# Two-legged frog robot kit

**Who needs it and why**
- Secondary schools and beginners at home want a first walking robot. Wheeled kits teach programming but not balance.
- The product is a biped frog robot, driven by hobby servos, that the buyer builds and programs.

**Goals**
- Recognisable as a frog, with its joints and wiring in view while it works.
- Walks on tables and hard floors, and lifts each foot at least 15 mm to clear pens and cables.
- Runs a 45-minute lesson on removable rechargeable cells, 7.4 V nominal. They are charged outside the robot and changed without tools.
- One switch stops every motor.
- Survives toppling over on a table.

**Limits**
- Standing, with its wires, it fits a shelf bay 150 mm wide, 150 mm deep and 200 mm high.
- At most 450 g with cells. No payload.
- Dry indoor use.
- Built with small screwdrivers, hex keys and long-nosed pliers. No glue or soldering.

**Must accept the modules our lessons use**
- Nano controller: 43.2 x 17.8 mm, two rows of 15 pins at 2.54 mm pitch, rows 15.24 mm apart, 7 to 12 V input.
- HC-SR04 distance sensor, facing forward: board 45.4 x 20.6 mm, two 16 mm cans at 25.6 mm centres, four holes on 42 x 17.4 mm.
- HM-10 radio on a four-pin plug.

**Business**
- 3,000 kits a year.
- Factory cost: 40 euros a kit.
- We are a small sheet-cutting and circuit-board shop. Dedicated tooling may cost 2,000 euros in all, and there is no labour to pre-assemble kits.

# The design

## What standing on one foot asks

A slow biped must carry its whole weight on one foot. As an upper bound, I put the whole weight on one ankle with the body still level. The weight then lies half the hip spacing from the ankle, so hip spacing sets the servo.

The frog also falls over, and beginners will force its joints by hand. The gears have to stand that.

## Four axes, and cells between the hips

Each leg gets a vertical hip axis and a fore-and-aft ankle axis. The ankles roll the body over one foot, the hips swing the free foot forward, and the sides swap. Hips and ankles that only pitch could not shift the weight sideways.

| Choice | Taken | Set aside, and why |
|---|---|---|
| Axes | Four | Knees make six servos: 6 x 0.7 = 4.2 A stalled, and two more to pay for |
| Servo | Metal-gear micro, 13.4 g | Standard size, about 40 g: adds 4 x 26.6 = 106 g to 375 g, over the limit |
| Cells | Two 18650, 2.2 Ah | Two 14500 of about 0.8 Ah: 0.8 / 2.2 A = 22 minutes with all servos stalled |
| Holder between the hip servos | Fore and aft | Crosswise: hips 76 + 1.4 + 12.2 = 89.6 mm apart, feet 157 mm wide |

On the same bound, the crosswise holder would ask 0.45 x 9.81 x 0.0448 = 0.20 N m at the mass limit, more than the servo's 0.18 N m stall.

Fore and aft, the 40.4 mm holder, 0.7 mm each side and two half servos give 54 mm between hips. The ankles lie directly under them.

## Does the servo carry it?

| Axis | Needs | Servo gives |
|---|---|---|
| Ankle | At most 0.375 x 9.81 x 0.027 = 0.099 N m | 0.18 N m stall |
| Hip, leaning 25°, turned 30° | 0.375 x 9.81 x sin 25° x 0.027 x sin 30° = 0.021 N m, plus acceleration | 0.18 N m stall |

I take half of stall, 0.09 N m, as the working torque. The ankle's bound passes that by a tenth, but a foot standing alone tips once the weight lies beyond its inner edge. So the real lever is at most 16.5 mm, and the static torque 0.375 x 9.81 x 0.0165 = 0.061 N m. The fastest planned move, a twist of the body on both feet, is 92° in 0.5 s, or 184°/s; the servo turns at 600°/s.

I estimate the centre of mass at 42 mm above the ankle axis.

- At 15° lean it is 27 cos 15° - 42 sin 15° = 15.2 mm inboard of the ankle, outside the foot's straight inner edge at 14.5 mm. The free ankle therefore rolls to 40° and pushes with its outer edge.
- At 25° it is 6.7 mm inboard, and the foot can lift.

With both hips turned 30°, the lift is 54 x cos 30° x sin 25° = 19.8 mm.

## A frame from flat sheet

One injection mould would use up the 2,000 euros, and this frame needs many shapes. Laser-cut plates need no dedicated tools. Plywood would hide the works and polycarbonate chars under the laser, so I use 3 mm clear green acrylic.

Plates meet at right angles with tabs and a T-slot: an M3 screw runs edgewise into a nut held in the plate. Acrylic cracks if overtightened, so M3 screws get 0.05 N m, about 80 N. At a leg's top that holds 80 x 5.35 mm = 0.43 N m before the joint opens, over twice the ankle servo's stall torque. Hand keys don't measure torque and acrylic creeps, so the preload left after use must be tested; under 0.18 / 0.00535 = 34 N, the joint needs a spring washer.

| Piece | Material | Process |
|---|---|---|
| Face, decks, leg plates, uprights, feet | Acrylic, 3 mm | Laser cut; horn-hub, tapping-screw and sensor-screw holes drilled |
| Soles | Acrylic, 3 mm | Laser cut, drilled, countersunk |
| Holder pad | Acrylic, 2 mm | Laser cut |
| Carrier board | FR4 | Etched, placed, soldered |
| Standoffs, posts, pivot bushes | Brass | Bought |
| Horns | PA6 | Bought |
| Screws and nuts | Steel | Bought |

## Hips without a second bearing

Each hip servo stands upside down on the lower deck, its gear tower through a window. A two-arm horn lies under the leg's top plate. Its 7 mm hub is a push fit in a drilled hole, so the leg cannot rock on it.

The servo's own shaft takes the tilting moment, about 0.1 N m. Another bearing would add plates and cost, so I leave it out for now. The servo has no rating for this load: play and wear are to be tested, and too much of either calls for that bearing. Between leg and deck there are 5.5 mm; two 1.65 mm screw heads pass with 2.2 mm to spare.

## Ankles held at both ends

The ankle servo lies in the foot, which keeps its mass low. Held by its horn alone, the shaft would also carry 0.375 x 9.81 x 0.021 = 0.077 N m fore and aft. So the rear leg plate turns on a 5 mm brass bush, in a 5.2 mm hole. The bush is 4 mm long and the plate 3 mm thick, so the lock nut clamps the bush and leaves the plate free.

Between servo and pivot-screw head there are 4.35 mm. The servo can slide back 4 mm off its horn.

## Feet that pass each other

Each foot is 50 x 79 mm and reaches 33.5 mm outboard but only 16.5 mm inboard. Even with both feet turned 46° together, as the body twists, 54 x cos 46° - 2 x 16.5 = 4.5 mm stays between them. The sole covers the tab ends and takes the countersunk heads.

## The sensor makes the face

The two cans are the eyes and the crystal is the nose. A 1.3 mm nut on each screw holds the board clear of the face, because its solder joints stand 1.2 mm high. A standard M1.6 nut may be only 1.05 mm thick, so each still needs a washer.

## Supply and wires

Four stalled servos draw 2.8 A, so the carrier has a 5 V, 3 A converter. The cells then give about 2.2 A through a 2.6 A resettable fuse. Near 6 V that grows to 2.2 x 7.4 / 6 = 2.7 A, so the fuse has to be sized again. The switch is rated for only 0.1 A, so it works a transistor that carries the current.

Two nearly empty cells give less than the controller's 7 V. Before release, the carrier must therefore gain a small step-up converter that keeps the controller's input between 7 and 12 V until the cells are empty; its draw and price have still to be worked out. The model still lacks this step-up converter. It also leaves out the 5 V converter, the fuse, the transistor, the terminal block and the fourteen spare ports, so their room on the carrier has still to be checked.

Every three-pin port has the same pin order and the servo supply, so a servo plug is safe in any of them. The price is converter ripple on any analogue sensor added later.

Hip leads loop outside the servos. Ankle leads hang between the legs and rise through a notch behind the cells; the two ribbons take 8.4 mm of its 11 mm. The left one sags to less than 7 mm above the floor, where a pen can catch it, so it must be clipped higher. All four bend over the upper deck's rear edge to their ports.

## Building it and changing cells

1. Hip servos and standoffs go on the lower deck, then the upper deck with its posts.
2. Face with sensor, cell holder, carrier board and controller follow.
3. Each leg frame is built on the bench and pushed on to its centred hip servo.
4. Ankle servo, foot plate and sole follow.
5. Plugs, radio and cells go in last.

The cells leave downward, pulled by a ribbon. The hatch is 36 mm wide between the servos and 40 mm beyond them, against 37.8 mm over both cells, so each cell tilts through.

## Check against the brief

| Target | Verdict |
|---|---|
| Frog, works in view | Met: clear plates, no covers |
| Foot lift 15 mm | To be tested: 19.8 mm by geometry, before play and servo sag |
| Walking on tables and floors | To be tested |
| 45 minutes | To be tested: 2.2 Ah / 2.2 A = 60 minutes with all servos stalled, but the cells fall below the controller's 7 V before they are empty |
| 7.4 V, cells changed without tools | Met: 2 x 3.7 V in series, pulled out by ribbon and charged outside |
| One switch stops the motors | Not yet met: the transistor that it works must first be added to the carrier |
| Toppling | To be tested |
| 150 x 150 x 200 mm | Met: 121 wide with feet straight, about 120 deep and 171 high over the wires |
| 450 g | Estimated at 375 g; to be weighed |
| Indoor use | Met; the servos are unsealed |
| Hand tools, no glue or solder | Met; pliers hold the servo-ear nuts, which have no room for a spanner |
| Lesson modules | Not yet met: all fit, but the controller's 7 V minimum is not held on nearly empty cells |
| 3,000 a year, 2,000 euros tooling, no labour for pre-assembly | Plates need no dedicated tools and buyers assemble the kit; the carrier's soldering hours are still to be worked out; not costed |
| 40 euros | Not costed; served by four equal servos, flat plates and catalogue parts |

Weak spots:
- One hip turned alone brings the feet together at about 38°, so the control program must limit it.
- Only 1.3 mm of acrylic separates the servo windows from their screw holes. If it cracks in the toppling test, the ears need backing plates.
- The joints hold only under power.

design.py (build123d, millimetres) builds the pieces and their assembly, and ends with product, the parts list, where each made piece names the folder of its shop programs. Its other words: bodies: what moves as one, the first standing still; joins: how the copies of a body hold; joints: a tree, each at 0 in the pose drawn; cables: drawn only; order: each copy with the way it comes from, and how far; show: about six seconds of the product at work; in_place: wound, tied or threaded where it sits; yearly: how many are made in a year; spec: the ratings, loads, sizes and flows of such a product; drives: what moves each axis; balances: it walks, flies, swims or balances. Part 1 of 2:

FILE: design.py
"""A four-servo walking kit in green acrylic. Its left side is +x, and it looks to -y."""
import math

from build123d import *


# Sheet and its joints
T = 3.0
SLOT_PLAY, TAB_LEAD, CORNER_R = 0.3, 0.4, 1.0
M3_HOLE, M2_HOLE, SENSOR_HOLE, TAPPING_HOLE = 3.2, 2.2, 1.7, 1.5
SINK_D = 6.8  # takes an ISO 10642 M3 head
NUT_AF, NUT_H = 5.5, 2.4  # ISO 4032 M3
TEE_SEAT, TEE_DEPTH = 2.4, 7.6  # from a plate's shoulder to its nut, and to the end of the screw's channel
BUSH_D, BUSH_L, BUSH_PLAY = 5.0, 4.0, 0.2  # the rear pivot: a plain brass spacer, clamped to its upright

# MG90S servo, from its shaft and the tower side of its ears
SERVO_L, SERVO_W, SERVO_BELOW, SERVO_ABOVE = 22.8, 12.2, 21.0, 3.5
SERVO_MID = 5.4
EAR_SPAN, EAR_PITCH, EAR_T = 32.2, 28.0, 2.5
EARS = (SERVO_MID - EAR_PITCH / 2, SERVO_MID + EAR_PITCH / 2)
TOWER_D, TOWER_H, IDLER_D, IDLER_X = 11.8, 7.6, 5.6, 6.2
SPLINE_D, SPLINE_ROOT, SPLINE_TEETH, SPLINE_TOP = 4.8, 4.4, 20, 11.5
JOURNAL_Z, SHAFT_TAP = 1.0, 5.5
SEAMS = (-4.5, -16.5)
LEAD_X, LEAD_Z = SERVO_MID - SERVO_L / 2, -17.0
WINDOW_L, WINDOW_W = 23.2, 12.5
SERVO_STALL_A, SERVO_STALL_NM, SERVO_SPEED = 0.7, 0.18, 600

# Horns, from the face that lies on the plate
HUB_D, HUB_L, HUB_RIM, HUB_WEB = 7.0, 3.5, 2.3, 1.2
HUB_HOLE = HUB_D  # drilled, a push fit with no play: the leg doesn't rock on the hub
ARM_T, ARM_ROOT, ARM_TIP, ARM_L = 2.0, 6.2, 3.8, 16.2
HORN_HOLES, HORN_HOLE = [4.4 + 2 * k for k in range(7)], 1.0
ANKLE_SCREW, HIP_SCREW = HORN_HOLES[4], HORN_HOLES[5]

# Legs and feet, from the point on the floor under the hip axis; x is outboard
HIP_X, HIP_Y = 27.0, -5.0
TOE_IN = {1: 7, -1: 2}
ANKLE_Z, LEG_RISE, LEG_W, LEG_TAB = 23.0, 28.0, 20.0, 4.5
LEG_Y, LEG_TOP_L = 21.0, 52.0  # middle of each hanging plate; length of the top plate
FOOT_TOP = 2 * T
SHOULDER_Z = ANKLE_Z + LEG_RISE
LEG_FACE = LEG_Y + T / 2
EAR_Y = SPLINE_TOP - LEG_FACE
PIVOT_Y = LEG_Y - BUSH_L / 2 - T / 2
PIVOT_FACE = PIVOT_Y + T / 2
UPRIGHT_W, UPRIGHT_ABOVE, UPRIGHT_TAB, UPRIGHT_R = 35.0, 11.5, 9.0, 3.0
TOE_X, TOE_Y, TOE_PITCH, TOE_D, TOES = -12.8, -41.5, 14.2, 7.4, 4
WEB_TIP, WEB_ROOT, WEB_R = -44.0, -30.0, 3.0
FOOT_IN, FOOT_OUT, HEEL_OUT, HEEL_Y, HEEL_END, HEEL_R = -14.5, 31.0, 25.0, 22.0, 34.0, 10.0
FOOT_SCREWS = [(SERVO_MID, EAR_Y - T / 2), (0, PIVOT_Y)]

# Decks
DECK_D, UPPER_FLATS, LOWER_FLATS = 89.0, 78.0, 83.0
STANDOFF_X, STANDOFF_Y, STANDOFF_L, STANDOFF_AF, STANDOFF_TAP, POST_L = 27.0, 29.0, 30.0, 4.7, 8.0, 10.0
STANDOFFS = [(i * STANDOFF_X, j * STANDOFF_Y) for j in (-1, 1) for i in (1, -1)]
LOWER_TOP = SHOULDER_Z + SPLINE_TOP
UPPER_Z = LOWER_TOP + STANDOFF_L
UPPER_TOP = UPPER_Z + T
HATCH_W, HATCH_L, HATCH_R = 36.0, 72.0, 4.0  # the cells go in and out through it
HATCH_END_W, HATCH_END_L = 40.0, 19.0  # beyond the servos it is wider than both cells, so that they tilt through
NOTCH_W, NOTCH_DEPTH, NOTCH_R = 11.0, 3.0, 1.5  # the ankle leads rise here, behind the cells' ends
SIDE_SLOT_X, SIDE_SLOT_L, SIDE_SLOT_W = 31.0, 18.0, 3.2  # spare ways for leads

# Face, from the middle of its lower edge
FACE_Y, FACE_TAB, FACE_TAB_X = -31.5, 10.0, 13.0
CHEEK_X, CHEEK_Z, CHEEK_R, BROW_R = 12.5, 19.8, 21.5, 14.6
EYE_PITCH, EYE_Z, EYE_HOLE = 25.6, 37.7, 16.4  # for the cans of an HC-SR04
NOSE_DROP, NOSE_W, NOSE_H = 7.3, 11.6, 4.2
LIP_TOP, LIP_LOW = (17.4, 19.5), (17.9, 18.2)  # the corner of the smile
SMILE_TOP, SMILE_LOW, SMILE_TOP_R, SMILE_LOW_R = 12.8, 9.6, 20.0, 10.0

# HC-SR04 sensor, from the middle of its front face
SENSOR_L, SENSOR_W, SENSOR_HOLES = 45.4, 20.6, (42.0, 17.4)
SENSOR_NUT_H = 1.3  # one nut on each screw holds the board off the face, clear of its solder joints and the crystal's rim
SOLDER_D, SOLDER_H = 1.8, 1.2
CRYSTAL_L, CRYSTAL_W, CRYSTAL_H, CRYSTAL_RIM = 10.3, 3.8, 3.5, (11.05, 4.65, 0.7)  # HC-49/S
CAN_D, CAN_H, CAN_MOUTH, CAN_DEPTH = 16.0, 12.0, 12.6, 3.0
MESH_DEPTH, MESH_OPEN, MESH_PITCH, MESH_WIRE = 0.8, 9.4, 0.9, 0.2
SENSOR_PIN_OUT, SENSOR_PLUG_UP = 5.4, 9.3

# Cell holder for two 18650, from the middle of its back
HOLDER_W, HOLDER_L, HOLDER_H, HOLDER_R, HOLDER_BACK_R, HOLDER_END, HOLDER_Y = 40.4, 76.0, 18.5, 4.0, 1.5, 2.0, 1.0
PAD_W, PAD_L, PAD_T, PAD_R = 34.0, 54.0, 2.0, 3.0  # carries the holder's flat back, clear of the face's screw head
CELL_D, CELL_L, CELL_X, CELL_DEPTH = 18.4, 67.5, 9.7, 11.2  # an 18650 with its protection disc
BAY_D, BAY_LIPS = 18.7, 17.8
HOLDER_FLOOR = CELL_DEPTH - BAY_D / 2
CLIP_DEPTH, SLIT_DEPTH, SLIT_W, SLIT_Y, RELIEF_DEPTH, RELIEF_W = 16.0, 12.5, 3.0, 33.5, 9.0, 22.0  # each side wall is two clips
CONTACT_DEPTH, CONTACT_H, CONTACT_DISH, DISH_D, RIVET_D = 10.0, 0.6, 0.5, 7.6, 2.4
SPRING_D, SPRING_WIRE, SPRING_SEAT = 9.0, 0.6, 0.6
RIBBON_W, RIBBON_T, RIBBON_TAIL, RIBBON_LEAN = 10.0, 0.1, 22.0, 15  # pulls the cells out
SINK_DEPTH = 0.04  # a countersunk head lies this far under the face
HOLDER_Z = UPPER_Z - PAD_T
SPRING_L = HOLDER_L - 2 * HOLDER_END - CONTACT_H - CELL_L

# Carrier board, from the middle of the deck
PCB_T, PITCH, PIN, PIN_HOLE, PIN_TAIL, SPACER_H, PIN_H, SOCKET_H = 1.6, 2.54, 0.64, 1.0, 3.0, 2.5, 6.0, 8.5
PIN_GRIP = PIN - 0.03  # between the springs of a socket
BOARD_X, BOARD_Y, BOARD_R = (-29.0, 31.0), (-27.7, 28.3), 2.0
POSTS = [(27.0, -18.7), (27.0, 9.2), (-25.1, -23.0), (-23.4, 23.9)]  # the right-hand pair stands clear of the standoffs' screws
BOARD_Z = UPPER_TOP + POST_L
BOARD_TOP = BOARD_Z + PCB_T
NANO_X, NANO_L, NANO_W, NANO_PINS, NANO_ROWS = -6.7, 43.2, 17.8, 15, 15.24
NANO_Z = BOARD_TOP + SOCKET_H + SPACER_H
PORT_X, DIGITAL_Y, ANALOGUE_Y = 20.0, 18.0, -17.0  # the outer three-pin port, and each bank's middle row
DIGITAL = {n: PORT_X - (n - 2) * PITCH for n in range(2, 14)}
SERVO_PORTS = {"left hip": 2, "right hip": 3, "left ankle": 4, "right ankle": 5}
TRIGGER_PORT, ECHO_PORT = 6, 7
USED_PORTS = [*SERVO_PORTS.values(), TRIGGER_PORT, ECHO_PORT]
RADIO_AT, RADIO_W, RADIO_L = (23.5, 4.0), 15.6, 37.5
TERMINAL_AT, TERMINAL_PITCH = (-24.6, -15.0), 3.5
SWITCH_AT, SWITCH_W, SWITCH_H, SWITCH_PITCH, SWITCH_ROWS = (-23.5, 15.0), 7.0, 12.0, 2.0, 5.0  # TL2230: one row of three pins for each pole
SWITCH_PINS = [(i * SWITCH_PITCH, j * SWITCH_ROWS / 2) for j in (1, -1) for i in (-1, 0, 1)]
PLUG_L = 14.0
PLUG_Z = BOARD_TOP + SPACER_H
JUMPER_PINS = [(DIGITAL[ECHO_PORT], DIGITAL_Y + PITCH), (DIGITAL[ECHO_PORT], DIGITAL_Y - PITCH),
               (DIGITAL[TRIGGER_PORT], DIGITAL_Y - PITCH), (DIGITAL[TRIGGER_PORT], DIGITAL_Y)]  # ground, echo, trigger, 5 V

# Wires, and the angles of the gait
LEAD_D, JUMPER_D, SUPPLY_D, JUMPER_CROWNS = 1.2, 1.3, 1.5, (170, 167.5, 168, 170.5)
SERVO_SWING, GAIT_YAW, TWIST = 90, 30, 46
GAIT_LEAN, GAIT_PUSH, GAIT_ROLL = 15, 40, 25  # the stance ankle and the other one as the weight goes over; then both, on one foot

ON_BASE = (Align.CENTER, Align.CENTER, Align.MIN)
UNDER = (Align.CENTER, Align.CENTER, Align.MAX)
FROM_EDGE = (Align.CENTER, Align.MIN)
TO_EDGE = (Align.CENTER, Align.MAX)


def row(count):
    """Places along a row of pins, from its middle."""
    return [(k - (count - 1) / 2) * PITCH for k in range(count)]


def tee_slot():
    """Channel for an M3 screw and pocket for its nut, running in along +y from a shoulder at y = 0."""
    with BuildSketch() as slot:
        Rectangle(M3_HOLE, TEE_DEPTH, align=FROM_EDGE)
        with Locations((0, TEE_SEAT)):
            Rectangle(NUT_AF + SLOT_PLAY, NUT_H + SLOT_PLAY, align=FROM_EDGE)
    return slot.sketch


def tab(width):
    """A tab with lead-in chamfers, standing out along +y from a shoulder at y = 0."""
    with BuildSketch() as lug:
        Rectangle(width, T, align=FROM_EDGE)
        chamfer(lug.vertices().group_by(Axis.Y)[-1], TAB_LEAD)
    return lug.sketch


def tongue(length):
    """A leg-wide blank, round about the origin, with a T-slot and two tabs at its shoulder, y = length."""
    with BuildSketch() as blank:
        Circle(LEG_W / 2)
        Rectangle(LEG_W, length, align=FROM_EDGE)
        with Locations((0, length)):
            with GridLocations(LEG_W - LEG_TAB, 0, 2, 1):
                add(tab(LEG_TAB))
            add(tee_slot(), rotation=180, mode=Mode.SUBTRACT)
    return blank.sketch


def spline():
    """The servo's 20-tooth output spline."""
    with BuildSketch() as teeth:
        radii = [SPLINE_D / 2, SPLINE_ROOT / 2] * SPLINE_TEETH
        Polygon(*[Vector(r, 0).rotate(Axis.Z, k * 180 / SPLINE_TEETH) for k, r in enumerate(radii)], align=None)
    return teeth.sketch


def foot_outline():
    """The left foot from above: four round toes with webs between them, and a round heel."""
    toes = [TOE_X + k * TOE_PITCH for k in range(TOES)]
    webs = [point for x in toes[:-1] for point in ((x, WEB_TIP), (x + TOE_PITCH / 2, WEB_ROOT))]
    with BuildSketch() as foot:
        with BuildLine():
            Polyline((FOOT_IN, HEEL_Y), (FOOT_IN, TOE_Y), *webs, (toes[-1], WEB_TIP), (FOOT_OUT, TOE_Y), (HEEL_OUT, HEEL_Y))
            ThreePointArc((HEEL_OUT, HEEL_Y), ((FOOT_IN + HEEL_OUT) / 2, HEEL_END), (FOOT_IN, HEEL_Y))
        make_face()
        fillet(foot.vertices().filter_by_position(Axis.Y, HEEL_Y - 1, HEEL_Y + 1), HEEL_R)
        fillet(foot.vertices().filter_by_position(Axis.Y, WEB_ROOT - 1, WEB_ROOT + 1), WEB_R)
        with Locations(*[(x, TOE_Y) for x in toes]):
            Circle(TOE_D / 2)
    return foot.sketch


def smile():
    """Two rounded vees that meet in the corners of the mouth."""
    with BuildSketch() as mouth:
        with BuildLine():
            FilletPolyline((-LIP_TOP[0], LIP_TOP[1]), (0, SMILE_TOP), LIP_TOP, radius=SMILE_TOP_R)
            FilletPolyline((-LIP_LOW[0], LIP_LOW[1]), (0, SMILE_LOW), LIP_LOW, radius=SMILE_LOW_R)
            corner = TangentArc(LIP_TOP, LIP_LOW, tangent=Vector(LIP_TOP) - Vector(0, SMILE_TOP))
            mirror(corner, Plane.YZ)
        make_face()
    return mouth.sketch


# Cut plates

def make_face_plate():
    with BuildPart() as face:
        with BuildSketch():
            with Locations((-CHEEK_X, CHEEK_Z), (CHEEK_X, CHEEK_Z)):
                Circle(CHEEK_R)
            Rectangle(2 * CHEEK_X, EYE_Z, align=FROM_EDGE)
            Rectangle(DECK_D, CHEEK_R, align=TO_EDGE, mode=Mode.SUBTRACT)
            with Locations((-EYE_PITCH / 2, EYE_Z), (EYE_PITCH / 2, EYE_Z)):
                Circle(BROW_R)
                Circle(EYE_HOLE / 2, mode=Mode.SUBTRACT)
            with Locations((0, EYE_Z - NOSE_DROP)):
                SlotOverall(NOSE_W, NOSE_H, mode=Mode.SUBTRACT)
            add(smile(), mode=Mode.SUBTRACT)
            with Locations((-FACE_TAB_X, 0), (FACE_TAB_X, 0)):
                add(tab(FACE_TAB), rotation=180)
            add(tee_slot(), mode=Mode.SUBTRACT)
        extrude(amount=T)
        with Locations((0, EYE_Z, T)), GridLocations(*SENSOR_HOLES, 2, 2):
            Hole(SENSOR_HOLE / 2)
    return face.part


def make_upper_deck():
    with BuildPart() as deck:
        with BuildSketch():
            Circle(DECK_D / 2)
            Rectangle(DECK_D, UPPER_FLATS, mode=Mode.INTERSECT)
            with Locations((-FACE_TAB_X, FACE_Y), (FACE_TAB_X, FACE_Y)):
                Rectangle(FACE_TAB + SLOT_PLAY, T + SLOT_PLAY, mode=Mode.SUBTRACT)
            with Locations((-SIDE_SLOT_X, 0), (SIDE_SLOT_X, 0)):
                Rectangle(SIDE_SLOT_L, SIDE_SLOT_W, mode=Mode.SUBTRACT)
        extrude(amount=T)
        with Locations(*STANDOFFS, *POSTS, (0, FACE_Y), (-CELL_X, HOLDER_Y), (CELL_X, HOLDER_Y)):
            Hole(M3_HOLE / 2)
    return deck.part


def make_lower_deck():
    with BuildPart() as deck:
        with BuildSketch():
            Circle(DECK_D / 2)
            Rectangle(LOWER_FLATS, DECK_D + 1, mode=Mode.INTERSECT)
            with Locations((0, HOLDER_Y)):
                RectangleRounded(HATCH_W, HATCH_L, HATCH_R, mode=Mode.SUBTRACT)
                with GridLocations(0, HATCH_L - HATCH_END_L, 1, 2):
                    RectangleRounded(HATCH_END_W, HATCH_END_L, HATCH_R, mode=Mode.SUBTRACT)
                with Locations((0, HATCH_L / 2)):
                    RectangleRounded(NOTCH_W, 2 * NOTCH_DEPTH, NOTCH_R, mode=Mode.SUBTRACT)
            with Locations((-HIP_X, HIP_Y + SERVO_MID), (HIP_X, HIP_Y + SERVO_MID)):
                Rectangle(WINDOW_W, WINDOW_L, mode=Mode.SUBTRACT)
        extrude(amount=T)
        with Locations(*STANDOFFS):
            Hole(M3_HOLE / 2)
        with Locations(*[(x, HIP_Y + ear) for x in (-HIP_X, HIP_X) for ear in EARS]):
            Hole(M2_HOLE / 2)
    return deck.part


def make_holder_pad():
    with BuildPart() as pad:
        with BuildSketch():
            RectangleRounded(PAD_W, PAD_L, PAD_R)
        extrude(amount=PAD_T)
        with Locations((-CELL_X, 0), (CELL_X, 0)):
            Hole(M3_HOLE / 2)
    return pad.part


def make_leg_top_plate():
    with BuildPart() as plate:
        with BuildSketch():
            RectangleRounded(LEG_W, LEG_TOP_L, CORNER_R)
            with GridLocations(LEG_W, 2 * LEG_Y, 2, 2):
                Rectangle(2 * LEG_TAB + SLOT_PLAY, T + SLOT_PLAY, mode=Mode.SUBTRACT)
        extrude(amount=T)
        Hole(HUB_HOLE / 2)
        with Locations((0, -LEG_Y), (0, LEG_Y)):
            Hole(M3_HOLE / 2)
        with Locations((0, -HIP_SCREW), (0, HIP_SCREW)):
            Hole(TAPPING_HOLE / 2)
    return plate.part


def make_front_leg_plate():
    with BuildPart() as plate:
        extrude(tongue(LEG_RISE), amount=T)
        Hole(HUB_HOLE / 2)
        with Locations((0, ANKLE_SCREW)):
            Hole(TAPPING_HOLE / 2)
    return plate.part


def make_rear_leg_plate():
    with BuildPart() as plate:
        extrude(tongue(LEG_RISE), amount=T)
        Hole((BUSH_D + BUSH_PLAY) / 2)  # turns on the pivot bush
    return plate.part


def make_pivot_upright():
    with BuildPart() as upright:
        extrude(tongue(ANKLE_Z - FOOT_TOP), amount=T)
        Hole(M3_HOLE / 2)  # for the pivot screw
    return upright.part


def make_servo_upright():
    drop = ANKLE_Z - FOOT_TOP
    with BuildPart() as upright:
        with BuildSketch() as outline:
            with Locations((SERVO_MID, -drop)):
                Rectangle(UPRIGHT_W, drop + UPRIGHT_ABOVE, align=FROM_EDGE)
            fillet(outline.vertices().group_by(Axis.Y)[-1], UPRIGHT_R)
            with Locations((SERVO_MID, -drop)):
                with GridLocations(UPRIGHT_W - UPRIGHT_TAB, 0, 2, 1):
                    add(tab(UPRIGHT_TAB), rotation=180)
                add(tee_slot(), mode=Mode.SUBTRACT)
            with Locations((SERVO_MID, 0)):
                Rectangle(WINDOW_L, WINDOW_W, mode=Mode.SUBTRACT)
        extrude(amount=T)
        with Locations(*[(ear, 0) for ear in EARS]):
            Hole(M2_HOLE / 2)
    return upright.part


def make_foot_plate():
    with BuildPart() as plate:
        with BuildSketch():
            add(foot_outline())
            for screw, width, lug in zip(FOOT_SCREWS, (UPRIGHT_W, LEG_W), (UPRIGHT_TAB, LEG_TAB)):
                with Locations(screw), GridLocations(width - lug, 0, 2, 1):
                    Rectangle(lug + SLOT_PLAY, T + SLOT_PLAY, mode=Mode.SUBTRACT)
        extrude(amount=T)
        with Locations(*FOOT_SCREWS):
            Hole(M3_HOLE / 2)
    return plate.part


def make_left_sole():
    with BuildPart() as sole:
        extrude(foot_outline(), amount=T)
        with Locations(*[Location((x, y, 0), (180, 0, 0)) for x, y in FOOT_SCREWS]):
            CounterSinkHole(M3_HOLE / 2, SINK_D / 2, counter_sink_angle=90)
    return sole.part


def make_right_sole():
    left = make_left_sole()
    with BuildPart() as sole:
        mirror(left, Plane.YZ)
    return sole.part


def make_carrier_board():
    pins = [(NANO_X + x, y) for x in row(NANO_PINS) for y in (-NANO_ROWS / 2, NANO_ROWS / 2)]
    pins += [(DIGITAL[port], DIGITAL_Y + y) for port in USED_PORTS for y in row(3)]
    pins += [(RADIO_AT[0] + x, RADIO_AT[1]) for x in row(4)]
    pins += [(SWITCH_AT[0] + x, SWITCH_AT[1] + y) for x, y in SWITCH_PINS]
    with BuildPart() as board:
        with BuildSketch():
            with Locations((sum(BOARD_X) / 2, sum(BOARD_Y) / 2)):
                RectangleRounded(BOARD_X[1] - BOARD_X[0], BOARD_Y[1] - BOARD_Y[0], BOARD_R)
        extrude(amount=PCB_T)
        with Locations(*POSTS):
            Hole(M3_HOLE / 2)
        with Locations(*pins):
            Hole(PIN_HOLE / 2)
    return board.part


# Servo and horns

def make_servo_case():
    with BuildPart() as case:
        with BuildSketch(Plane.XY.offset(-SERVO_BELOW)), Locations((SERVO_MID, 0)):
            RectangleRounded(SERVO_L, SERVO_W, 0.8)
        extrude(amount=SERVO_BELOW + SERVO_ABOVE)
        fillet(case.edges().group_by(Axis.Z)[0], 0.5)
        for z in SEAMS:  # between gear cover, middle and bottom
            with BuildSketch(Plane.XY.offset(z)), Locations((SERVO_MID, 0)):
                Rectangle(SERVO_L + 1, SERVO_W + 1)
                RectangleRounded(SERVO_L - 0.4, SERVO_W - 0.4, 0.6, mode=Mode.SUBTRACT)
            extrude(amount=0.25, mode=Mode.SUBTRACT)
        with BuildSketch():
            with Locations((SERVO_MID, 0)):
                RectangleRounded(EAR_SPAN, SERVO_W, 0.8)
            with Locations(*[(ear, 0) for ear in EARS]):
                Circle(M2_HOLE / 2, mode=Mode.SUBTRACT)
            with Locations((SERVO_MID, 0)), GridLocations(EAR_SPAN, 0, 2, 1):
                Rectangle(EAR_SPAN - EAR_PITCH, 1.1, mode=Mode.SUBTRACT)
        extrude(amount=-EAR_T)
        with BuildSketch(Plane.XY.offset(SERVO_ABOVE)):
            Circle(TOWER_D / 2)
            with Locations((IDLER_X, 0)):
                Circle(IDLER_D / 2)
        extrude(amount=TOWER_H - SERVO_ABOVE)
        with Locations((0, 0, JOURNAL_Z)):
            Cylinder(SPLINE_D / 2 + 0.03, TOWER_H, align=ON_BASE, mode=Mode.SUBTRACT)
        with Locations((SERVO_MID, 0, -SERVO_BELOW)), GridLocations(SERVO_L - 3.8, SERVO_W - 3.8, 2, 2):  # the four case screws
            Cylinder(1.2, 0.3, align=ON_BASE, mode=Mode.SUBTRACT)
            Box(1.5, 0.35, 0.8, align=ON_BASE, mode=Mode.SUBTRACT)
            Box(0.35, 1.5, 0.8, align=ON_BASE, mode=Mode.SUBTRACT)
        with Locations((LEAD_X, 0, LEAD_Z)):
            Box(1.0, 4.2, 1.6, mode=Mode.SUBTRACT)
    return case.part


def make_servo_output():
    with BuildPart() as output:
        with Locations((0, 0, JOURNAL_Z)):
            Cylinder(SPLINE_D / 2, TOWER_H - JOURNAL_Z, align=ON_BASE)
        with BuildSketch(Plane.XY.offset(TOWER_H)):
            add(spline())
        extrude(amount=SPLINE_TOP - TOWER_H)
        with Locations((0, 0, SPLINE_TOP)):
            Hole(1.0, SHAFT_TAP)
    return output.part


def horn(arms):
    """A horn with its arms at these angles from +y."""
    with BuildPart() as part:
        for angle in arms:
            with BuildSketch(Plane.XY.rotated((0, 0, angle))):
                Polygon((ARM_ROOT / 2, 0), (ARM_TIP / 2, ARM_L), (-ARM_TIP / 2, ARM_L), (-ARM_ROOT / 2, 0), align=None)
                with Locations((0, ARM_L)):
                    Circle(ARM_TIP / 2)
                with Locations(*[(0, y) for y in HORN_HOLES]):
                    Circle(HORN_HOLE / 2, mode=Mode.SUBTRACT)
            extrude(amount=ARM_T)
        with Locations((0, 0, -HUB_L)):
            Cylinder(HUB_D / 2, HUB_L + HUB_RIM, align=ON_BASE)
        chamfer(part.edges().sort_by(Axis.Z)[0], 0.3)
        extrude(spline(), amount=HUB_L, dir=(0, 0, -1), mode=Mode.SUBTRACT)
        with Locations((0, 0, HUB_RIM)):
            CounterBoreHole(M2_HOLE / 2, 2.4, HUB_RIM - HUB_WEB)
    return part.part


def make_ankle_horn():
    return horn([0])


def make_hip_horn():
    return horn([0, 180])


# Sensor, controller and radio

def make_sensor_board():
    with BuildPart() as board:
        Box(SENSOR_L, SENSOR_W, PCB_T, align=UNDER)
        with GridLocations(*SENSOR_HOLES, 2, 2):
            Hole(SENSOR_HOLE / 2)
        with Locations((0, -2, -PCB_T)), GridLocations(14, 0, 3, 1):  # three chips
            Box(4, 9, 1.5, align=UNDER)
        with Locations((0, SENSOR_PLUG_UP - 1.0, -PCB_T)):  # its angled four-pin header
            Box(4 * PITCH, PITCH, SPACER_H, align=UNDER)
            with GridLocations(PITCH, 0, 4, 1):
                Box(PIN, PIN, SENSOR_PIN_OUT - PCB_T + PIN / 2, align=UNDER)
        with Locations((0, SENSOR_PLUG_UP - 1.0, 0)), GridLocations(PITCH, 0, 4, 1):  # the header's solder joints
            Cone(SOLDER_D / 2, PIN / 2, SOLDER_H, align=ON_BASE)
        with Locations((0, SENSOR_PLUG_UP - 1.0, -SENSOR_PIN_OUT)), GridLocations(PITCH, 0, 4, 1):
            Box(PIN, PIN_H + 1.0, PIN, align=(Align.CENTER, Align.MIN, Align.CENTER))
    return board.part


def make_transducer():
    with BuildPart() as can:
        Cylinder(CAN_D / 2, CAN_H, align=ON_BASE)
        fillet(can.edges().sort_by(Axis.Z)[-1], 0.6)
        with Locations((0, 0, CAN_H)):
            Hole(CAN_MOUTH / 2, CAN_DEPTH)
        with Locations((0, 0, CAN_H - CAN_DEPTH)):  # the sounding cone
            Cone(1.5, 3.6, 1.8, align=ON_BASE)
        with Locations((0, 0, CAN_H - CAN_DEPTH + 0.6)):
            Cone(0.6, 3.2, 1.2, align=ON_BASE, mode=Mode.SUBTRACT)
    return can.part


def make_transducer_mesh():
    with BuildPart() as mesh:
        with BuildSketch():  # woven gauze
            Circle(CAN_MOUTH / 2)
            with Locations(*[place for place in GridLocations(MESH_PITCH, MESH_PITCH, 11, 11).local_locations if place.position.length < MESH_OPEN / 2]):
                Rectangle(MESH_PITCH - MESH_WIRE, MESH_PITCH - MESH_WIRE, mode=Mode.SUBTRACT)
        extrude(amount=0.3)
    return mesh.part


def make_sensor_crystal():
    with BuildPart() as crystal:
        with BuildSketch():
            SlotOverall(CRYSTAL_L, CRYSTAL_W)
        extrude(amount=CRYSTAL_H)
        fillet(crystal.edges().group_by(Axis.Z)[-1], 0.4)
        with BuildSketch():
            SlotOverall(*CRYSTAL_RIM[:2])
        extrude(amount=CRYSTAL_RIM[2])
    return crystal.part


def make_controller():
    with BuildPart() as nano:
        Box(NANO_L, NANO_W, PCB_T, align=ON_BASE)
        with Locations((-3, 0, PCB_T)):  # processor
            Box(7, 7, 1.2, rotation=(0, 0, 45), align=ON_BASE)
        with Locations((6, 0, PCB_T)):  # reset key
            Box(3.5, 6, 2, align=ON_BASE)
        with Locations((0, 0, PCB_T)), GridLocations(PITCH, NANO_ROWS, NANO_PINS, 2):  # solder joints
            Cone(0.8, 0.3, 1.2, align=ON_BASE)
        with GridLocations(20, 0, 2, 1):  # serial bridge and regulator
            Box(8, 4, 1.6, align=UNDER)
    return nano.part


def make_controller_usb_socket():
    with BuildPart() as socket:
        Box(9.2, 7.7, 4.0, align=ON_BASE)
        with BuildSketch(Plane.YZ.offset(-4.6)), Locations((0, 2.0)):  # USB mini-B mouth
            Trapezoid(6.9, 3.1, 78, rotation=180)
        extrude(amount=6.5, mode=Mode.SUBTRACT)
        with Locations((-2.6, 0, 2.4)), GridLocations(0, 7.7, 1, 2):  # latch windows in the shell's sides
            Box(2.0, 0.4, 1.2, mode=Mode.SUBTRACT)
    return socket.part


def make_controller_pin_strip():
    with BuildPart() as strip:
        with GridLocations(PITCH, 0, NANO_PINS, 1):
            Box(PIN, PIN, SPACER_H + PIN_H, align=UNDER)
        add(spacer(NANO_PINS, 1), rotation=(180, 0, 0))
    return strip.part


def make_controller_programming_header():
    with BuildPart() as header:
        add(spacer(2, 3))
        with GridLocations(PITCH, PITCH, 2, 3):
            Box(PIN, PIN, SPACER_H + PIN_H, align=ON_BASE)
    return header.part


def make_radio():
    """Stands on the underside of its header, parts toward -y."""
    with BuildPart() as radio:
        with Locations((0, PITCH / 2 + PCB_T / 2, 0)):
            Box(RADIO_W, PCB_T, RADIO_L + SPACER_H, align=ON_BASE)
        with Locations((0, PITCH / 2 - 0.4, RADIO_L - 25.5)):  # the HM-10 on its base board
            Box(13, 0.8, 27, align=ON_BASE)
        with BuildSketch(Plane.XZ.offset(0.8 - PITCH / 2)):  # folded aerial
            with Locations((0, RADIO_L - 2)):
                Rectangle(11, 4)
                with Locations(*[(1.5 * k, 0.6 * (-1) ** k) for k in range(-3, 4)]):
                    Rectangle(1.0, 4, mode=Mode.SUBTRACT)
        extrude(amount=0.1)
        with Locations((0, 0, RADIO_L - 18)):  # radio chip
            Box(6, 1.2, 6)
        with Locations((-3.5, 0.1, RADIO_L - 9), (3.5, 0.1, RADIO_L - 9), (-3.5, 0.8, 8), (3.5, 0.8, 8)):  # crystals, regulator, lamp
            Box(2.5, 1.0, 3.2)
        with Locations(*[(x, 0.8, RADIO_L - 24.5 + 1.5 * k) for x in (-6.8, 6.8) for k in range(13)]):  # soldered edge pads
            Box(1.2, 1.0, 0.8)
    return radio.part


def make_radio_pin_strip():
    with BuildPart() as strip:
        add(spacer(6, 1))
        with GridLocations(PITCH, 0, 4, 1):
            Box(PIN, PIN, PIN_H, align=UNDER)
    return strip.part


# Connectors, all at 2.54 mm pitch for 0.64 mm square pins

def spacer(columns, rows):
    """The moulded base of a pin header, nicked between its pins."""
    with BuildPart() as base:
        with BuildSketch():
            Rectangle(columns * PITCH, rows * PITCH)
            with GridLocations(PITCH, rows * PITCH, columns + 1, 2):
                RegularPolygon(0.35, 4, mode=Mode.SUBTRACT)
        extrude(amount=SPACER_H)
    return base.part


def socket_strip(count):
    with BuildPart() as strip:
        Box(count * PITCH, PITCH, SOCKET_H, align=ON_BASE)
        with GridLocations(PITCH, 0, count, 1):
            Box(PIN, PIN, PIN_TAIL, align=UNDER)
        with Locations((0, 0, SOCKET_H)), GridLocations(PITCH, 0, count, 1):
            Box(PIN_GRIP, PIN_GRIP, PIN_H + 0.5, align=UNDER, mode=Mode.SUBTRACT)
    return strip.part


def make_controller_socket():
    return socket_strip(NANO_PINS)


def make_radio_socket():
    return socket_strip(4)


def make_port_header():
    with BuildPart() as header:
        Box(PITCH - 0.04, 3 * PITCH, SPACER_H, align=ON_BASE)
        with Locations((0, 0, -PIN_TAIL)), GridLocations(0, PITCH, 1, 3):
            Box(PIN, PIN, PIN_TAIL + SPACER_H + PIN_H, align=ON_BASE)
    return header.part


def plug(ways):
    with BuildPart() as housing:
        Box(PITCH - 0.08, ways * PITCH - 0.08, PLUG_L, align=ON_BASE)
        with GridLocations(0, PITCH, 1, ways):
            Box(PIN_GRIP, PIN_GRIP, PIN_H + 0.5, align=ON_BASE, mode=Mode.SUBTRACT)
        with Locations((0, 0, PLUG_L)), GridLocations(0, PITCH, 1, ways):
            Box(1.7, 1.7, 3.0, align=UNDER, mode=Mode.SUBTRACT)
        with Locations((PITCH / 2, 0, 7.5)), GridLocations(0, PITCH, 1, ways):  # latch windows
            Box(0.6, 1.4, 3.0, mode=Mode.SUBTRACT)
    return housing.part


def make_servo_plug():
    return plug(3)


def make_jumper_plug():
    return plug(1)


# Supply

def make_power_switch():
    """A push-on, push-off switch, standing on the board; its inside stays undrawn."""
    with BuildPart() as switch:
        Box(SWITCH_W, SWITCH_W, SWITCH_W, align=ON_BASE)
        with BuildSketch(Plane.XY.offset(SWITCH_W / 2)):  # seam between base and cover
            Rectangle(SWITCH_W + 1, SWITCH_W + 1)
            Rectangle(SWITCH_W - 0.4, SWITCH_W - 0.4, mode=Mode.SUBTRACT)
        extrude(amount=0.25, mode=Mode.SUBTRACT)
        with Locations((0, 0, SWITCH_W)):  # plunger, and its stem for a cap
            Box(3.6, 3.6, 2.5, align=ON_BASE)
            Box(3.0, 2.0, SWITCH_H - SWITCH_W, align=ON_BASE)
        with Locations(*SWITCH_PINS):
            Box(0.6, 0.3, PIN_TAIL, align=UNDER)
    return switch.part


def make_cell_holder():
    """Open toward +z; its back is flat, with a countersunk hole in the floor of each bay."""
    inside, contacts = HOLDER_L - 2 * HOLDER_END, [(-CELL_X, CONTACT_DEPTH), (CELL_X, CONTACT_DEPTH)]
    with BuildPart() as holder:
        with BuildSketch(Plane.XZ) as section:
            Rectangle(HOLDER_W, HOLDER_H, align=FROM_EDGE)
            fillet(section.vertices().group_by(Axis.Y)[-1], HOLDER_R)
            fillet(section.vertices().group_by(Axis.Y)[0], HOLDER_BACK_R)
        extrude(amount=HOLDER_L / 2, both=True)
        fillet(holder.faces().filter_by(Axis.Y).edges(), 0.8)
        with BuildSketch(Plane.XZ), Locations((-CELL_X, CELL_DEPTH), (CELL_X, CELL_DEPTH)):  # the lips snap over the cells
            Circle(BAY_D / 2)
            Rectangle(BAY_LIPS, CELL_D, align=FROM_EDGE)
        extrude(amount=inside / 2, both=True, mode=Mode.SUBTRACT)
        with BuildSketch(Plane.YZ):  # the walls are cut down to clips, with a slit at each end and a relief between them
            with Locations((0, CLIP_DEPTH)):
                Rectangle(inside, HOLDER_H, align=FROM_EDGE)
            with Locations((-SLIT_Y, SLIT_DEPTH), (SLIT_Y, SLIT_DEPTH)):
                RectangleRounded(SLIT_W, HOLDER_H, 1.0, align=FROM_EDGE)
            with Locations((0, RELIEF_DEPTH)):
                RectangleRounded(RELIEF_W, HOLDER_H, 1.0, align=FROM_EDGE)
        extrude(amount=HOLDER_W, both=True, mode=Mode.SUBTRACT)
        for end in (Plane.XZ.offset(HOLDER_L / 2), Plane.XZ.offset(-HOLDER_L / 2)):
            with BuildSketch(end), Locations(*contacts):
                Circle(DISH_D / 2)
            extrude(amount=CONTACT_DISH, both=True, mode=Mode.SUBTRACT)
            with BuildSketch(end):
                with Locations(*contacts):
                    Circle(RIVET_D / 2)
                with Locations((0, CONTACT_DEPTH)):
                    Rectangle(1.5, 8.0)
            extrude(amount=HOLDER_END, both=True, mode=Mode.SUBTRACT)
        with Locations((-CELL_X, 0, HOLDER_FLOOR), (CELL_X, 0, HOLDER_FLOOR)):
            CounterSinkHole(M3_HOLE / 2, SINK_D / 2, counter_sink_angle=90)
        for x, way in ((-CELL_X, FRONT), (CELL_X, REAR)):  # seats of the springs
            with Locations(Pos(x, math.copysign(inside / 2, x), CONTACT_DEPTH) * way):
                Cylinder(SPRING_D / 2, SPRING_SEAT, align=ON_BASE, mode=Mode.SUBTRACT)
        with Locations((0, -inside / 2, CONTACT_DEPTH)):  # way for the link between the cells
            Box(2 * CELL_X, 2 * SPRING_WIRE, 2.0, align=(Align.CENTER, Align.MIN, Align.CENTER), mode=Mode.SUBTRACT)
    return holder.part


def make_holder_contact():
    """A stud that is riveted through the holder's end; z = 0 is the wall's inner face."""
    wall = HOLDER_END - CONTACT_DISH
    with BuildPart() as stud:
        Cylinder(3.0, CONTACT_H, align=ON_BASE)
        Cylinder(RIVET_D / 2, wall, align=UNDER)
        with BuildSketch(Plane.XY.offset(-wall)):
            Circle(1.4)
            with PolarLocations(1.7, 6):
                Rectangle(1.4, 1.2)
        extrude(amount=-0.4)
        with Locations((0, 0, -wall - 0.4)):
            Cylinder(0.8, wall, align=ON_BASE, mode=Mode.SUBTRACT)
    return stud.part


def make_holder_spring():
    """A conical coil between two flat turns; 7 mm long when free, so it presses the cell against its contact."""
    base, tip, rise = SPRING_D / 2 - 1.5 * SPRING_WIRE, 1.8, SPRING_L - SPRING_WIRE
    with BuildPart() as spring:
        with BuildLine():
            coil = Helix(rise / 3, rise, base, cone_angle=-math.degrees(math.atan2(base - tip, rise)))
        with BuildSketch(Plane(coil @ 0, z_dir=coil % 0)):
            Circle(SPRING_WIRE / 2)
        sweep(is_frenet=True)
        with BuildSketch():
            Circle(SPRING_D / 2 + 0.015)
            Circle(base - 1.5 * SPRING_WIRE, mode=Mode.SUBTRACT)
            Rectangle(SPRING_WIRE, 2 * base)  # the tail, to which a lead is soldered
        extrude(amount=-SPRING_SEAT)
        with BuildSketch(Plane.XY.offset(SPRING_L)):
            Circle(tip + 1.5 * SPRING_WIRE)
            Circle(tip - SPRING_WIRE, mode=Mode.SUBTRACT)
        extrude(amount=-SPRING_WIRE)
    return spring.part


def make_pull_ribbon():
    """Pierced by the holder's screws, it runs round one wall and between their heads and the cells; its tail hangs in the hatch."""
    radius, side = (BAY_D - RIBBON_T) / 2, -(HOLDER_W + RIBBON_T) / 2
    chord, floor = math.sqrt(radius ** 2 - (CELL_DEPTH - RELIEF_DEPTH) ** 2), CELL_DEPTH - radius
    with BuildPart() as ribbon:
        with BuildSketch(Plane.XZ):
            with BuildLine():
                back = FilletPolyline((PAD_W / 2, 0), (side, 0), (side, RELIEF_DEPTH), radius=HOLDER_BACK_R)
                wall = TangentArc(back @ 1, (-CELL_X - chord, RELIEF_DEPTH), tangent=back % 1)
                first = ThreePointArc(wall @ 1, (-CELL_X, floor), (chord - CELL_X, RELIEF_DEPTH))
                rib = TangentArc(first @ 1, (CELL_X - chord, RELIEF_DEPTH), tangent=first % 1)
                second = ThreePointArc(rib @ 1, (CELL_X, floor), Vector(CELL_X, CELL_DEPTH) + Vector(radius, 0).rotate(Axis.Z, RIBBON_LEAN))
                Line(second @ 1, second @ 1 + (second % 1) * RIBBON_TAIL)
                offset(amount=RIBBON_T / 2)
            make_face()
        extrude(amount=RIBBON_W / 2, both=True)
        with Locations((-CELL_X, 0), (CELL_X, 0)):
            Cylinder(M3_HOLE / 2, 2 * RIBBON_T, mode=Mode.SUBTRACT)
    return ribbon.part


def make_cell():
    with BuildPart() as cell:
        Cylinder(CELL_D / 2, CELL_L - 1.2, align=ON_BASE)
        chamfer(cell.edges().filter_by(GeomType.CIRCLE), 0.4)
        Cylinder(3.3, CELL_L, align=ON_BASE)
    return cell.part


# Fasteners

def standoff(length, tapped):
    with BuildPart() as pillar:
        with BuildSketch():
            RegularPolygon(STANDOFF_AF / 2, 6, major_radius=False)
        extrude(amount=length)
        with Locations((0, 0, 0), (0, 0, length - tapped)):
            Cylinder(1.5, tapped, align=ON_BASE, mode=Mode.SUBTRACT)
    return pillar.part


def make_standoff():
    return standoff(STANDOFF_L, STANDOFF_TAP)


def make_post():
    return standoff(POST_L, POST_L / 2)


def cross_recess(size):
    """A driver's cross, down from z = 0."""
    with BuildPart() as recess:
        Cone(size / 5, size / 2, size / 2, align=UNDER)
        with PolarLocations(size * 0.85, 4, start_angle=45):
            Box(size, size, 2 * size, rotation=(0, 0, 45), mode=Mode.SUBTRACT)
    return recess.part


def pan_screw(d, length, head_d, head_h, point=0.12):
    """Its head bears on z = 0; point is the length of its tip, in diameters."""
    with BuildPart() as screw:
        with BuildSketch(Plane.XZ):
            with BuildLine():
                crown = (0.29 * head_d, head_h)
                tip = max(d / 2 - point * d, d / 10)
                Polyline(crown, (0, head_h), (0, -length), (tip, -length), (d / 2, point * d - length), (d / 2, 0), (head_d / 2, 0), (head_d / 2, 0.42 * head_h))
                RadiusArc((head_d / 2, 0.42 * head_h), crown, -0.35 * head_d)
            make_face()
        revolve(axis=Axis.Z)
        with Locations((0, 0, head_h)):
            add(cross_recess(0.52 * head_d), mode=Mode.SUBTRACT)
    return screw.part


def button_screw(length):
    """ISO 7380 M3, its head bearing on z = 0; two such heads pass each other between leg and deck with 2.2 to spare."""
    with BuildPart() as screw:
        with BuildSketch(Plane.XZ):
            with BuildLine():
                rim, crown = (2.85, 0.25), (1.2, 1.65)
                Polyline(crown, (0, crown[1]), (0, -length), (1.15, -length), (1.5, 0.35 - length), (1.5, 0), (rim[0], 0), rim)
                RadiusArc(rim, crown, -3.0)
            make_face()
        revolve(axis=Axis.Z)
        with BuildSketch(Plane.XY.offset(crown[1])):
            RegularPolygon(1.0, 6, major_radius=False)
        extrude(amount=-1.1, mode=Mode.SUBTRACT)
    return screw.part


def nut(d, across, height, collar=0.0):
    with BuildPart() as part:
        with BuildSketch():
            RegularPolygon(across / 2, 6, major_radius=False)
        extrude(amount=height)
        with BuildSketch(Plane.XZ):
            Polygon((0, 0), (across / 2, 0), (0.6 * across, 0.18 * height), (0.6 * across, 0.82 * height), (across / 2, height), (0, height), align=None)
        revolve(axis=Axis.Z, mode=Mode.INTERSECT)
        if collar:
            with Locations((0, 0, height)):
                Cone(2.6, 2.2, collar, align=ON_BASE)
        Hole(d / 2)
    return part.part


def make_screw_m3x6():
    return button_screw(6)


def make_screw_m3x8():
    return button_screw(8)


def make_screw_m3x10():
    return button_screw(10)


def make_pivot_screw():
    return button_screw(12)


def make_ear_screw():
    return pan_screw(2, 10, 4.0, 1.6)


def make_horn_screw():
    return pan_screw(2, 5, 4.0, 1.6)


def make_sensor_screw():
    return pan_screw(1.6, 10, 3.2, 1.3)


def make_tapping_screw():
    return pan_screw(1.4, 6, 2.7, 1.16, point=0.8)  # its full thread goes almost through the horn's arm


def make_countersunk_screw():
    with BuildPart() as screw:
        with BuildSketch(Plane.XZ):
            Polygon((0, 0), (0, -12), (1.2, -12), (1.5, -11.7), (1.5, -1.86), (3.36, 0), align=None)
        revolve(axis=Axis.Z)
        with BuildSketch():
            RegularPolygon(1.0, 6, major_radius=False)
        extrude(amount=-1.3, mode=Mode.SUBTRACT)
    return screw.part


def make_nut_m3():
    return nut(3, NUT_AF, NUT_H)


def make_lock_nut():
    return nut(3, NUT_AF, NUT_H, collar=1.6)


def make_ear_nut():
    return nut(2, 4.0, 1.6)


def make_sensor_nut():
    return nut(1.6, 3.2, SENSOR_NUT_H)


def make_pivot_bush():
    with BuildPart() as bush:
        Cylinder(BUSH_D / 2, BUSH_L, align=ON_BASE)
        chamfer(bush.edges().filter_by(GeomType.CIRCLE), 0.2)
        Hole(M3_HOLE / 2)
    return bush.part

# Where things stand
SIDES = {"left": 1, "right": -1}
DOWN, FRONT, REAR, ACROSS = Rot(180, 0, 0), Rot(90, 0, 0), Rot(-90, 0, 0), Rot(0, 0, 90)
LEGS = [Location((s * HIP_X, HIP_Y, 0), (0, 0, -s * TOE_IN[s])) for s in SIDES.values()]
HIP_SERVOS = [Plane((s * HIP_X, HIP_Y, LOWER_TOP), x_dir=(0, 1, 0), z_dir=(0, 0, -1)).location for s in SIDES.values()]
ANKLE_SERVOS = [leg * Plane((0, EAR_Y, ANKLE_Z), x_dir=(s, 0, 0), z_dir=(0, -1, 0)).location for leg, s in zip(LEGS, SIDES.values())]
SERVOS = HIP_SERVOS + ANKLE_SERVOS
HIP_HORNS = [leg * Pos(0, 0, SHOULDER_Z) * DOWN for leg in LEGS]
ANKLE_HORNS = [leg * Pos(0, -LEG_FACE, ANKLE_Z) * FRONT for leg in LEGS]
HORNS = HIP_HORNS + ANKLE_HORNS
LEG_TEES = [leg * Pos(0, y, SHOULDER_Z) for leg in LEGS for y in (-LEG_Y, LEG_Y)]
FOOT_TEES = [leg * Pos(s * x, y, 0) for leg, s in zip(LEGS, SIDES.values()) for x, y in FOOT_SCREWS]
SENSOR = Pos(0, FACE_Y + T / 2 + SENSOR_NUT_H, UPPER_TOP + EYE_Z) * FRONT
SENSOR_CORNERS = GridLocations(*SENSOR_HOLES, 2, 2).local_locations
SENSOR_PLUGS = [SENSOR * Pos(x, SENSOR_PLUG_UP, -SENSOR_PIN_OUT) * REAR * Rot(0, 0, -90) for x in row(4)]
HOLDER = Location((0, HOLDER_Y, HOLDER_Z), (0, 180, 0))
CELL_BAYS = [Pos(s * CELL_X, HOLDER_Y, HOLDER_Z - CONTACT_DEPTH) * way * Pos(0, 0, HOLDER_END - HOLDER_L / 2) for s, way in ((1, REAR), (-1, FRONT))]
RADIO = Pos(*RADIO_AT, BOARD_TOP + SOCKET_H)

if __name__ == "__main__":
    face, upper_deck, lower_deck, carrier_board = make_face_plate(), make_upper_deck(), make_lower_deck(), make_carrier_board()
    leg_top_plate, front_leg_plate, rear_leg_plate = make_leg_top_plate(), make_front_leg_plate(), make_rear_leg_plate()
    servo_upright, pivot_upright, foot_plate = make_servo_upright(), make_pivot_upright(), make_foot_plate()
    left_sole, right_sole, holder_pad = make_left_sole(), make_right_sole(), make_holder_pad()
    servo_case, servo_output, hip_horn, ankle_horn = make_servo_case(), make_servo_output(), make_hip_horn(), make_ankle_horn()
    sensor_board, transducer, transducer_mesh, sensor_crystal = make_sensor_board(), make_transducer(), make_transducer_mesh(), make_sensor_crystal()
    controller, controller_usb_socket = make_controller(), make_controller_usb_socket()
    controller_pin_strip, controller_programming_header = make_controller_pin_strip(), make_controller_programming_header()
    radio, radio_pin_strip, radio_socket, controller_socket = make_radio(), make_radio_pin_strip(), make_radio_socket(), make_controller_socket()
    port_header, servo_plug, jumper_plug = make_port_header(), make_servo_plug(), make_jumper_plug()
    cell_holder, holder_contact, holder_spring, cell = make_cell_holder(), make_holder_contact(), make_holder_spring(), make_cell()
    long_standoff, post, countersunk_screw = make_standoff(), make_post(), make_countersunk_screw()
    power_switch, pull_ribbon, tapping_screw = make_power_switch(), make_pull_ribbon(), make_tapping_screw()
    screw_m3x6, screw_m3x8, screw_m3x10, pivot_screw = make_screw_m3x6(), make_screw_m3x8(), make_screw_m3x10(), make_pivot_screw()
    ear_screw, horn_screw, sensor_screw, pivot_bush = make_ear_screw(), make_horn_screw(), make_sensor_screw(), make_pivot_bush()
    nut_m3, lock_nut, ear_nut, sensor_nut = make_nut_m3(), make_lock_nut(), make_ear_nut(), make_sensor_nut()
    assembly = Compound(children=[
        Location((0, 0, LOWER_TOP - T)) * lower_deck,  # Lower deck-1
        Location((0, 0, UPPER_Z)) * upper_deck,  # Upper deck-1
        Location((0, FACE_Y + T / 2, UPPER_TOP), (90, 0, 0)) * face,  # Face plate-1
        Location((0, 0, BOARD_Z)) * carrier_board,  # Carrier board-1
        *[leg * Pos(0, 0, SHOULDER_Z) * leg_top_plate for leg in LEGS],  # Leg top plate
        *[leg * Pos(0, T - LEG_FACE, ANKLE_Z) * FRONT * front_leg_plate for leg in LEGS],  # Front leg plate
        *[leg * Pos(0, LEG_FACE, ANKLE_Z) * FRONT * rear_leg_plate for leg in LEGS],  # Rear leg plate
        LEGS[0] * Location((0, EAR_Y, ANKLE_Z), (90, 0, 0)) * servo_upright,  # Servo upright-1
        LEGS[1] * Location((0, EAR_Y - T, ANKLE_Z), (90, 180, 0)) * servo_upright,  # Servo upright-2
        *[leg * Pos(0, PIVOT_Y - T / 2, ANKLE_Z) * REAR * pivot_upright for leg in LEGS],  # Pivot upright
        LEGS[0] * Location((0, 0, T)) * foot_plate,  # Foot plate-1
        LEGS[1] * Location((0, 0, FOOT_TOP), (0, 180, 0)) * foot_plate,  # Foot plate-2
        LEGS[0] * left_sole,  # Left sole-1
        LEGS[1] * right_sole,  # Right sole-1
        *[servo * servo_case for servo in SERVOS],  # Servo case
        *[place * Pos(0, 0, -SPLINE_TOP) * servo_output for place in HORNS],  # Servo output
        *[place * hip_horn for place in HIP_HORNS],  # Hip horn
        *[place * ankle_horn for place in ANKLE_HORNS],  # Ankle horn
        *[place * Pos(0, 0, HUB_WEB) * horn_screw for place in HORNS],  # Horn screw
        *[place * Pos(0, y, -T) * DOWN * tapping_screw for place in HIP_HORNS for y in (-HIP_SCREW, HIP_SCREW)],  # Hip tapping screw
        *[place * Pos(0, ANKLE_SCREW, -T) * DOWN * tapping_screw for place in ANKLE_HORNS],  # Ankle tapping screw
        *[servo * Pos(ear, 0, T) * ear_screw for servo in SERVOS for ear in EARS],  # Ear screw
        *[servo * Pos(ear, 0, -EAR_T) * DOWN * ACROSS * ear_nut for servo in SERVOS for ear in EARS],  # Ear nut
        *[tee * Pos(0, 0, T) * screw_m3x10 for tee in LEG_TEES],  # Leg screw
        *[tee * Pos(0, 0, -TEE_SEAT) * DOWN * ACROSS * nut_m3 for tee in LEG_TEES],  # Leg nut
        *[tee * Pos(0, 0, SINK_DEPTH) * DOWN * countersunk_screw for tee in FOOT_TEES],  # Foot screw
        *[tee * Pos(0, 0, FOOT_TOP + TEE_SEAT) * ACROSS * nut_m3 for tee in FOOT_TEES],  # Foot nut
        *[leg * Pos(0, PIVOT_FACE - T, ANKLE_Z) * FRONT * pivot_screw for leg in LEGS],  # Pivot screw
        *[leg * Pos(0, PIVOT_FACE, ANKLE_Z) * REAR * pivot_bush for leg in LEGS],  # Pivot bush
        *[leg * Pos(0, PIVOT_FACE + BUSH_L, ANKLE_Z) * REAR * lock_nut for leg in LEGS],  # Lock nut
        *[Pos(x, y, LOWER_TOP) * long_standoff for x, y in STANDOFFS],  # Standoff
        *[Pos(x, y, LOWER_TOP - T) * DOWN * screw_m3x8 for x, y in STANDOFFS],  # Lower deck screw
        *[Pos(x, y, UPPER_TOP) * screw_m3x8 for x, y in STANDOFFS],  # Upper deck screw
        *[Pos(x, y, UPPER_TOP) * post for x, y in POSTS],  # Post
        *[Pos(x, y, UPPER_Z) * DOWN * screw_m3x8 for x, y in POSTS],  # Post screw
        *[Pos(x, y, BOARD_TOP) * screw_m3x6 for x, y in POSTS],  # Board screw
        Location((0, FACE_Y, UPPER_Z), (180, 0, 0)) * screw_m3x10,  # Face screw-1
        Location((0, FACE_Y, UPPER_TOP + TEE_SEAT), (0, 0, 90)) * nut_m3,  # Face nut-1
        SENSOR * sensor_board,  # Sensor board-1
        *[SENSOR * Pos(s * EYE_PITCH / 2, 0, 0) * transducer for s in SIDES.values()],  # Transducer
        *[SENSOR * Pos(s * EYE_PITCH / 2, 0, CAN_H - MESH_DEPTH) * transducer_mesh for s in SIDES.values()],  # Transducer mesh
        SENSOR * Location((0, -NOSE_DROP, 0)) * sensor_crystal,  # Sensor crystal-1
        *[SENSOR * corner * Pos(0, 0, SENSOR_NUT_H + T) * sensor_screw for corner in SENSOR_CORNERS],  # Sensor screw
        *[SENSOR * corner * sensor_nut for corner in SENSOR_CORNERS],  # Spacer nut
        *[SENSOR * corner * Pos(0, 0, -PCB_T) * DOWN * sensor_nut for corner in SENSOR_CORNERS],  # Sensor nut
        Location((0, HOLDER_Y, HOLDER_Z)) * holder_pad,  # Holder pad-1
        HOLDER * cell_holder,  # Cell holder-1
        HOLDER * pull_ribbon,  # Pull ribbon-1
        *[bay * Pos(0, 0, HOLDER_L - 2 * HOLDER_END) * DOWN * holder_contact for bay in CELL_BAYS],  # Holder contact
        *[bay * holder_spring for bay in CELL_BAYS],  # Holder spring
        *[Pos(0, 0, CONTACT_DEPTH - CELL_DEPTH) * bay * Pos(0, 0, SPRING_L) * cell for bay in CELL_BAYS],  # Cell
        *[HOLDER * Pos(x, 0, HOLDER_FLOOR - SINK_DEPTH) * countersunk_screw for x in (-CELL_X, CELL_X)],  # Holder screw
        *[Pos(x, HOLDER_Y, UPPER_TOP) * nut_m3 for x in (CELL_X, -CELL_X)],  # Holder nut
        *[Pos(NANO_X, s * NANO_ROWS / 2, BOARD_TOP) * controller_socket for s in (-1, 1)],  # Controller socket
        Location((NANO_X, 0, NANO_Z)) * controller,  # Controller-1
        *[Pos(NANO_X, s * NANO_ROWS / 2, NANO_Z) * controller_pin_strip for s in (-1, 1)],  # Controller pin strip
        Location((NANO_X - NANO_L / 2 + 3, 0, NANO_Z + PCB_T)) * controller_usb_socket,  # Controller USB socket-1
        Location((NANO_X + NANO_L / 2 - PITCH, 0, NANO_Z + PCB_T)) * controller_programming_header,  # Controller programming header-1
        Location((*SWITCH_AT, BOARD_TOP)) * power_switch,  # Power switch-1
        Location((*RADIO_AT, BOARD_TOP)) * radio_socket,  # Radio socket-1
        RADIO * radio,  # Radio-1
        RADIO * radio_pin_strip,  # Radio pin strip-1
        *[Pos(DIGITAL[port], DIGITAL_Y, BOARD_TOP) * port_header for port in USED_PORTS],  # Port header
        *[Pos(DIGITAL[port], DIGITAL_Y, PLUG_Z) * servo_plug for port in SERVO_PORTS.values()],  # Servo plug
        *[place * jumper_plug for place in SENSOR_PLUGS + [Pos(x, y, PLUG_Z) for x, y in JUMPER_PINS]],  # Jumper plug
    ])


def copies(name, *numbers):
    return [f"{name}-{n}" for n in numbers]


def at(frame, x=0.0, y=0.0, z=0.0):
    """A point of that frame, in the product."""
    return [round(v, 3) for v in (frame * Pos(x, y, z)).position]


def along(frame, x, y, z):
    """A direction of that frame, in the product."""
    return [round(v, 5) for v in (frame * Pos(x, y, z)).position - frame.position]


def plate(folder):
    return {"folder": folder, "material": "acrylic", "finish": "clear #2c9a10 plastic"}


def tapped(d, pitch, start, end):
    return {"male": False, "d": d, "pitch": pitch, "from": [0, 0, start], "to": [0, 0, end]}


def leg_copies(n):
    """What turns with hip n: 1 is the left, 2 the right."""
    pair = (2 * n - 1, 2 * n)
    return [*(f"{name}-{n}" for name in ("Leg top plate", "Front leg plate", "Rear leg plate", "Hip horn", "Ankle horn", "Ankle tapping screw")),
            *copies("Servo output", n, n + 2), *copies("Horn screw", n, n + 2),
            *copies("Hip tapping screw", *pair), *copies("Leg screw", *pair), *copies("Leg nut", *pair)]


def foot_copies(n, sole):
    """What rolls with ankle n."""
    pair, ears = (2 * n - 1, 2 * n), (2 * n + 3, 2 * n + 4)
    return [sole, *(f"{name}-{n}" for name in ("Foot plate", "Servo upright", "Pivot upright", "Pivot screw", "Pivot bush", "Lock nut")),
            f"Servo case-{n + 2}", *copies("Ear screw", *ears), *copies("Ear nut", *ears), *copies("Foot screw", *pair), *copies("Foot nut", *pair)]


def put(names, way, travel):
    return {"put": names, "from": way, "travel": travel}


def leg_steps(n, sole):
    """The pivot is built on the bench and goes into the leg frame; then the frame on to its hip, the ankle servo and the foot."""
    leg, pair, ears = LEGS[n - 1], (2 * n - 1, 2 * n), (2 * n + 3, 2 * n + 4)
    front, rear = along(leg, 0, -1, 0), along(leg, 0, 1, 0)
    return [
        {"group": f"shin {n}", "steps": [
            {"put": [f"Front leg plate-{n}"]}, put([f"Ankle horn-{n}"], front, 10), put([f"Ankle tapping screw-{n}"], rear, 10)]},
        {"group": f"pivot {n}", "steps": [
            {"put": [f"Pivot screw-{n}"]}, *[put([f"{name}-{n}"], rear, 15) for name in ("Pivot upright", "Pivot bush", "Rear leg plate", "Lock nut")]]},
        {"group": f"leg frame {n}", "steps": [
            {"put": [f"Leg top plate-{n}"]}, put([f"Hip horn-{n}"], BELOW, 10), put(copies("Hip tapping screw", *pair), ABOVE, 10),
            put([f"@shin {n}"], BELOW, 10), put([f"@pivot {n}"], BELOW, 10),
            put([f"Leg nut-{pair[0]}"], front, 10), put([f"Leg nut-{pair[1]}"], rear, 10), put(copies("Leg screw", *pair), ABOVE, 15)]},
        put([f"@leg frame {n}"], BELOW, 20), put([f"Horn screw-{n}"], BELOW, 50),
        {"group": f"ankle {n}", "steps": [
            {"put": [f"Servo upright-{n}"]}, put([f"Servo case-{n + 2}", f"Servo output-{n + 2}"], rear, 20),
            put(copies("Ear screw", *ears), front, 15), put(copies("Ear nut", *ears), rear, 25)]},
        {"put": [f"@ankle {n}"], "path": [along(leg, 0, HUB_L + 0.5, 0), [0, 0, -30]]}, put([f"Horn screw-{n + 2}"], front, 10),
        put([f"Foot nut-{pair[0]}"], rear, 8), put([f"Foot nut-{pair[1]}"], rear, 15),
        put([f"Foot plate-{n}"], BELOW, 10), put([sole], BELOW, 10), put(copies("Foot screw", *pair), BELOW, 15),
    ]


def hips(angle):
    """Both feet parallel, turned so far from straight ahead."""
    return {f"{side} hip": s * TOE_IN[s] + angle for side, s in SIDES.items()}


def stride(s):
    """One step on the right foot (1) or the left (-1): the other foot pushes the weight over, lifts, swings forward and comes down."""
    stance, free = ("right ankle", "left ankle")[::s]
    return [{"move": {stance: s * GAIT_LEAN, free: s * GAIT_PUSH}, "seconds": 0.4},
            {"move": {stance: s * GAIT_ROLL, free: s * GAIT_ROLL}, "seconds": 0.35},
            {"move": hips(s * GAIT_YAW), "seconds": 0.5},
            {"move": {stance: 0, free: 0}, "seconds": 0.45}]


def wire(d, colour, route, ways=None):
    """One wire through (body, point) places."""
    return {"d": d, "finish": f"{colour} plastic",
            "through": [[body, [round(v, 2) for v in Vector(point)], [round(v, 3) for v in way]] for (body, point), way in zip(route, ways or headings(route))]}
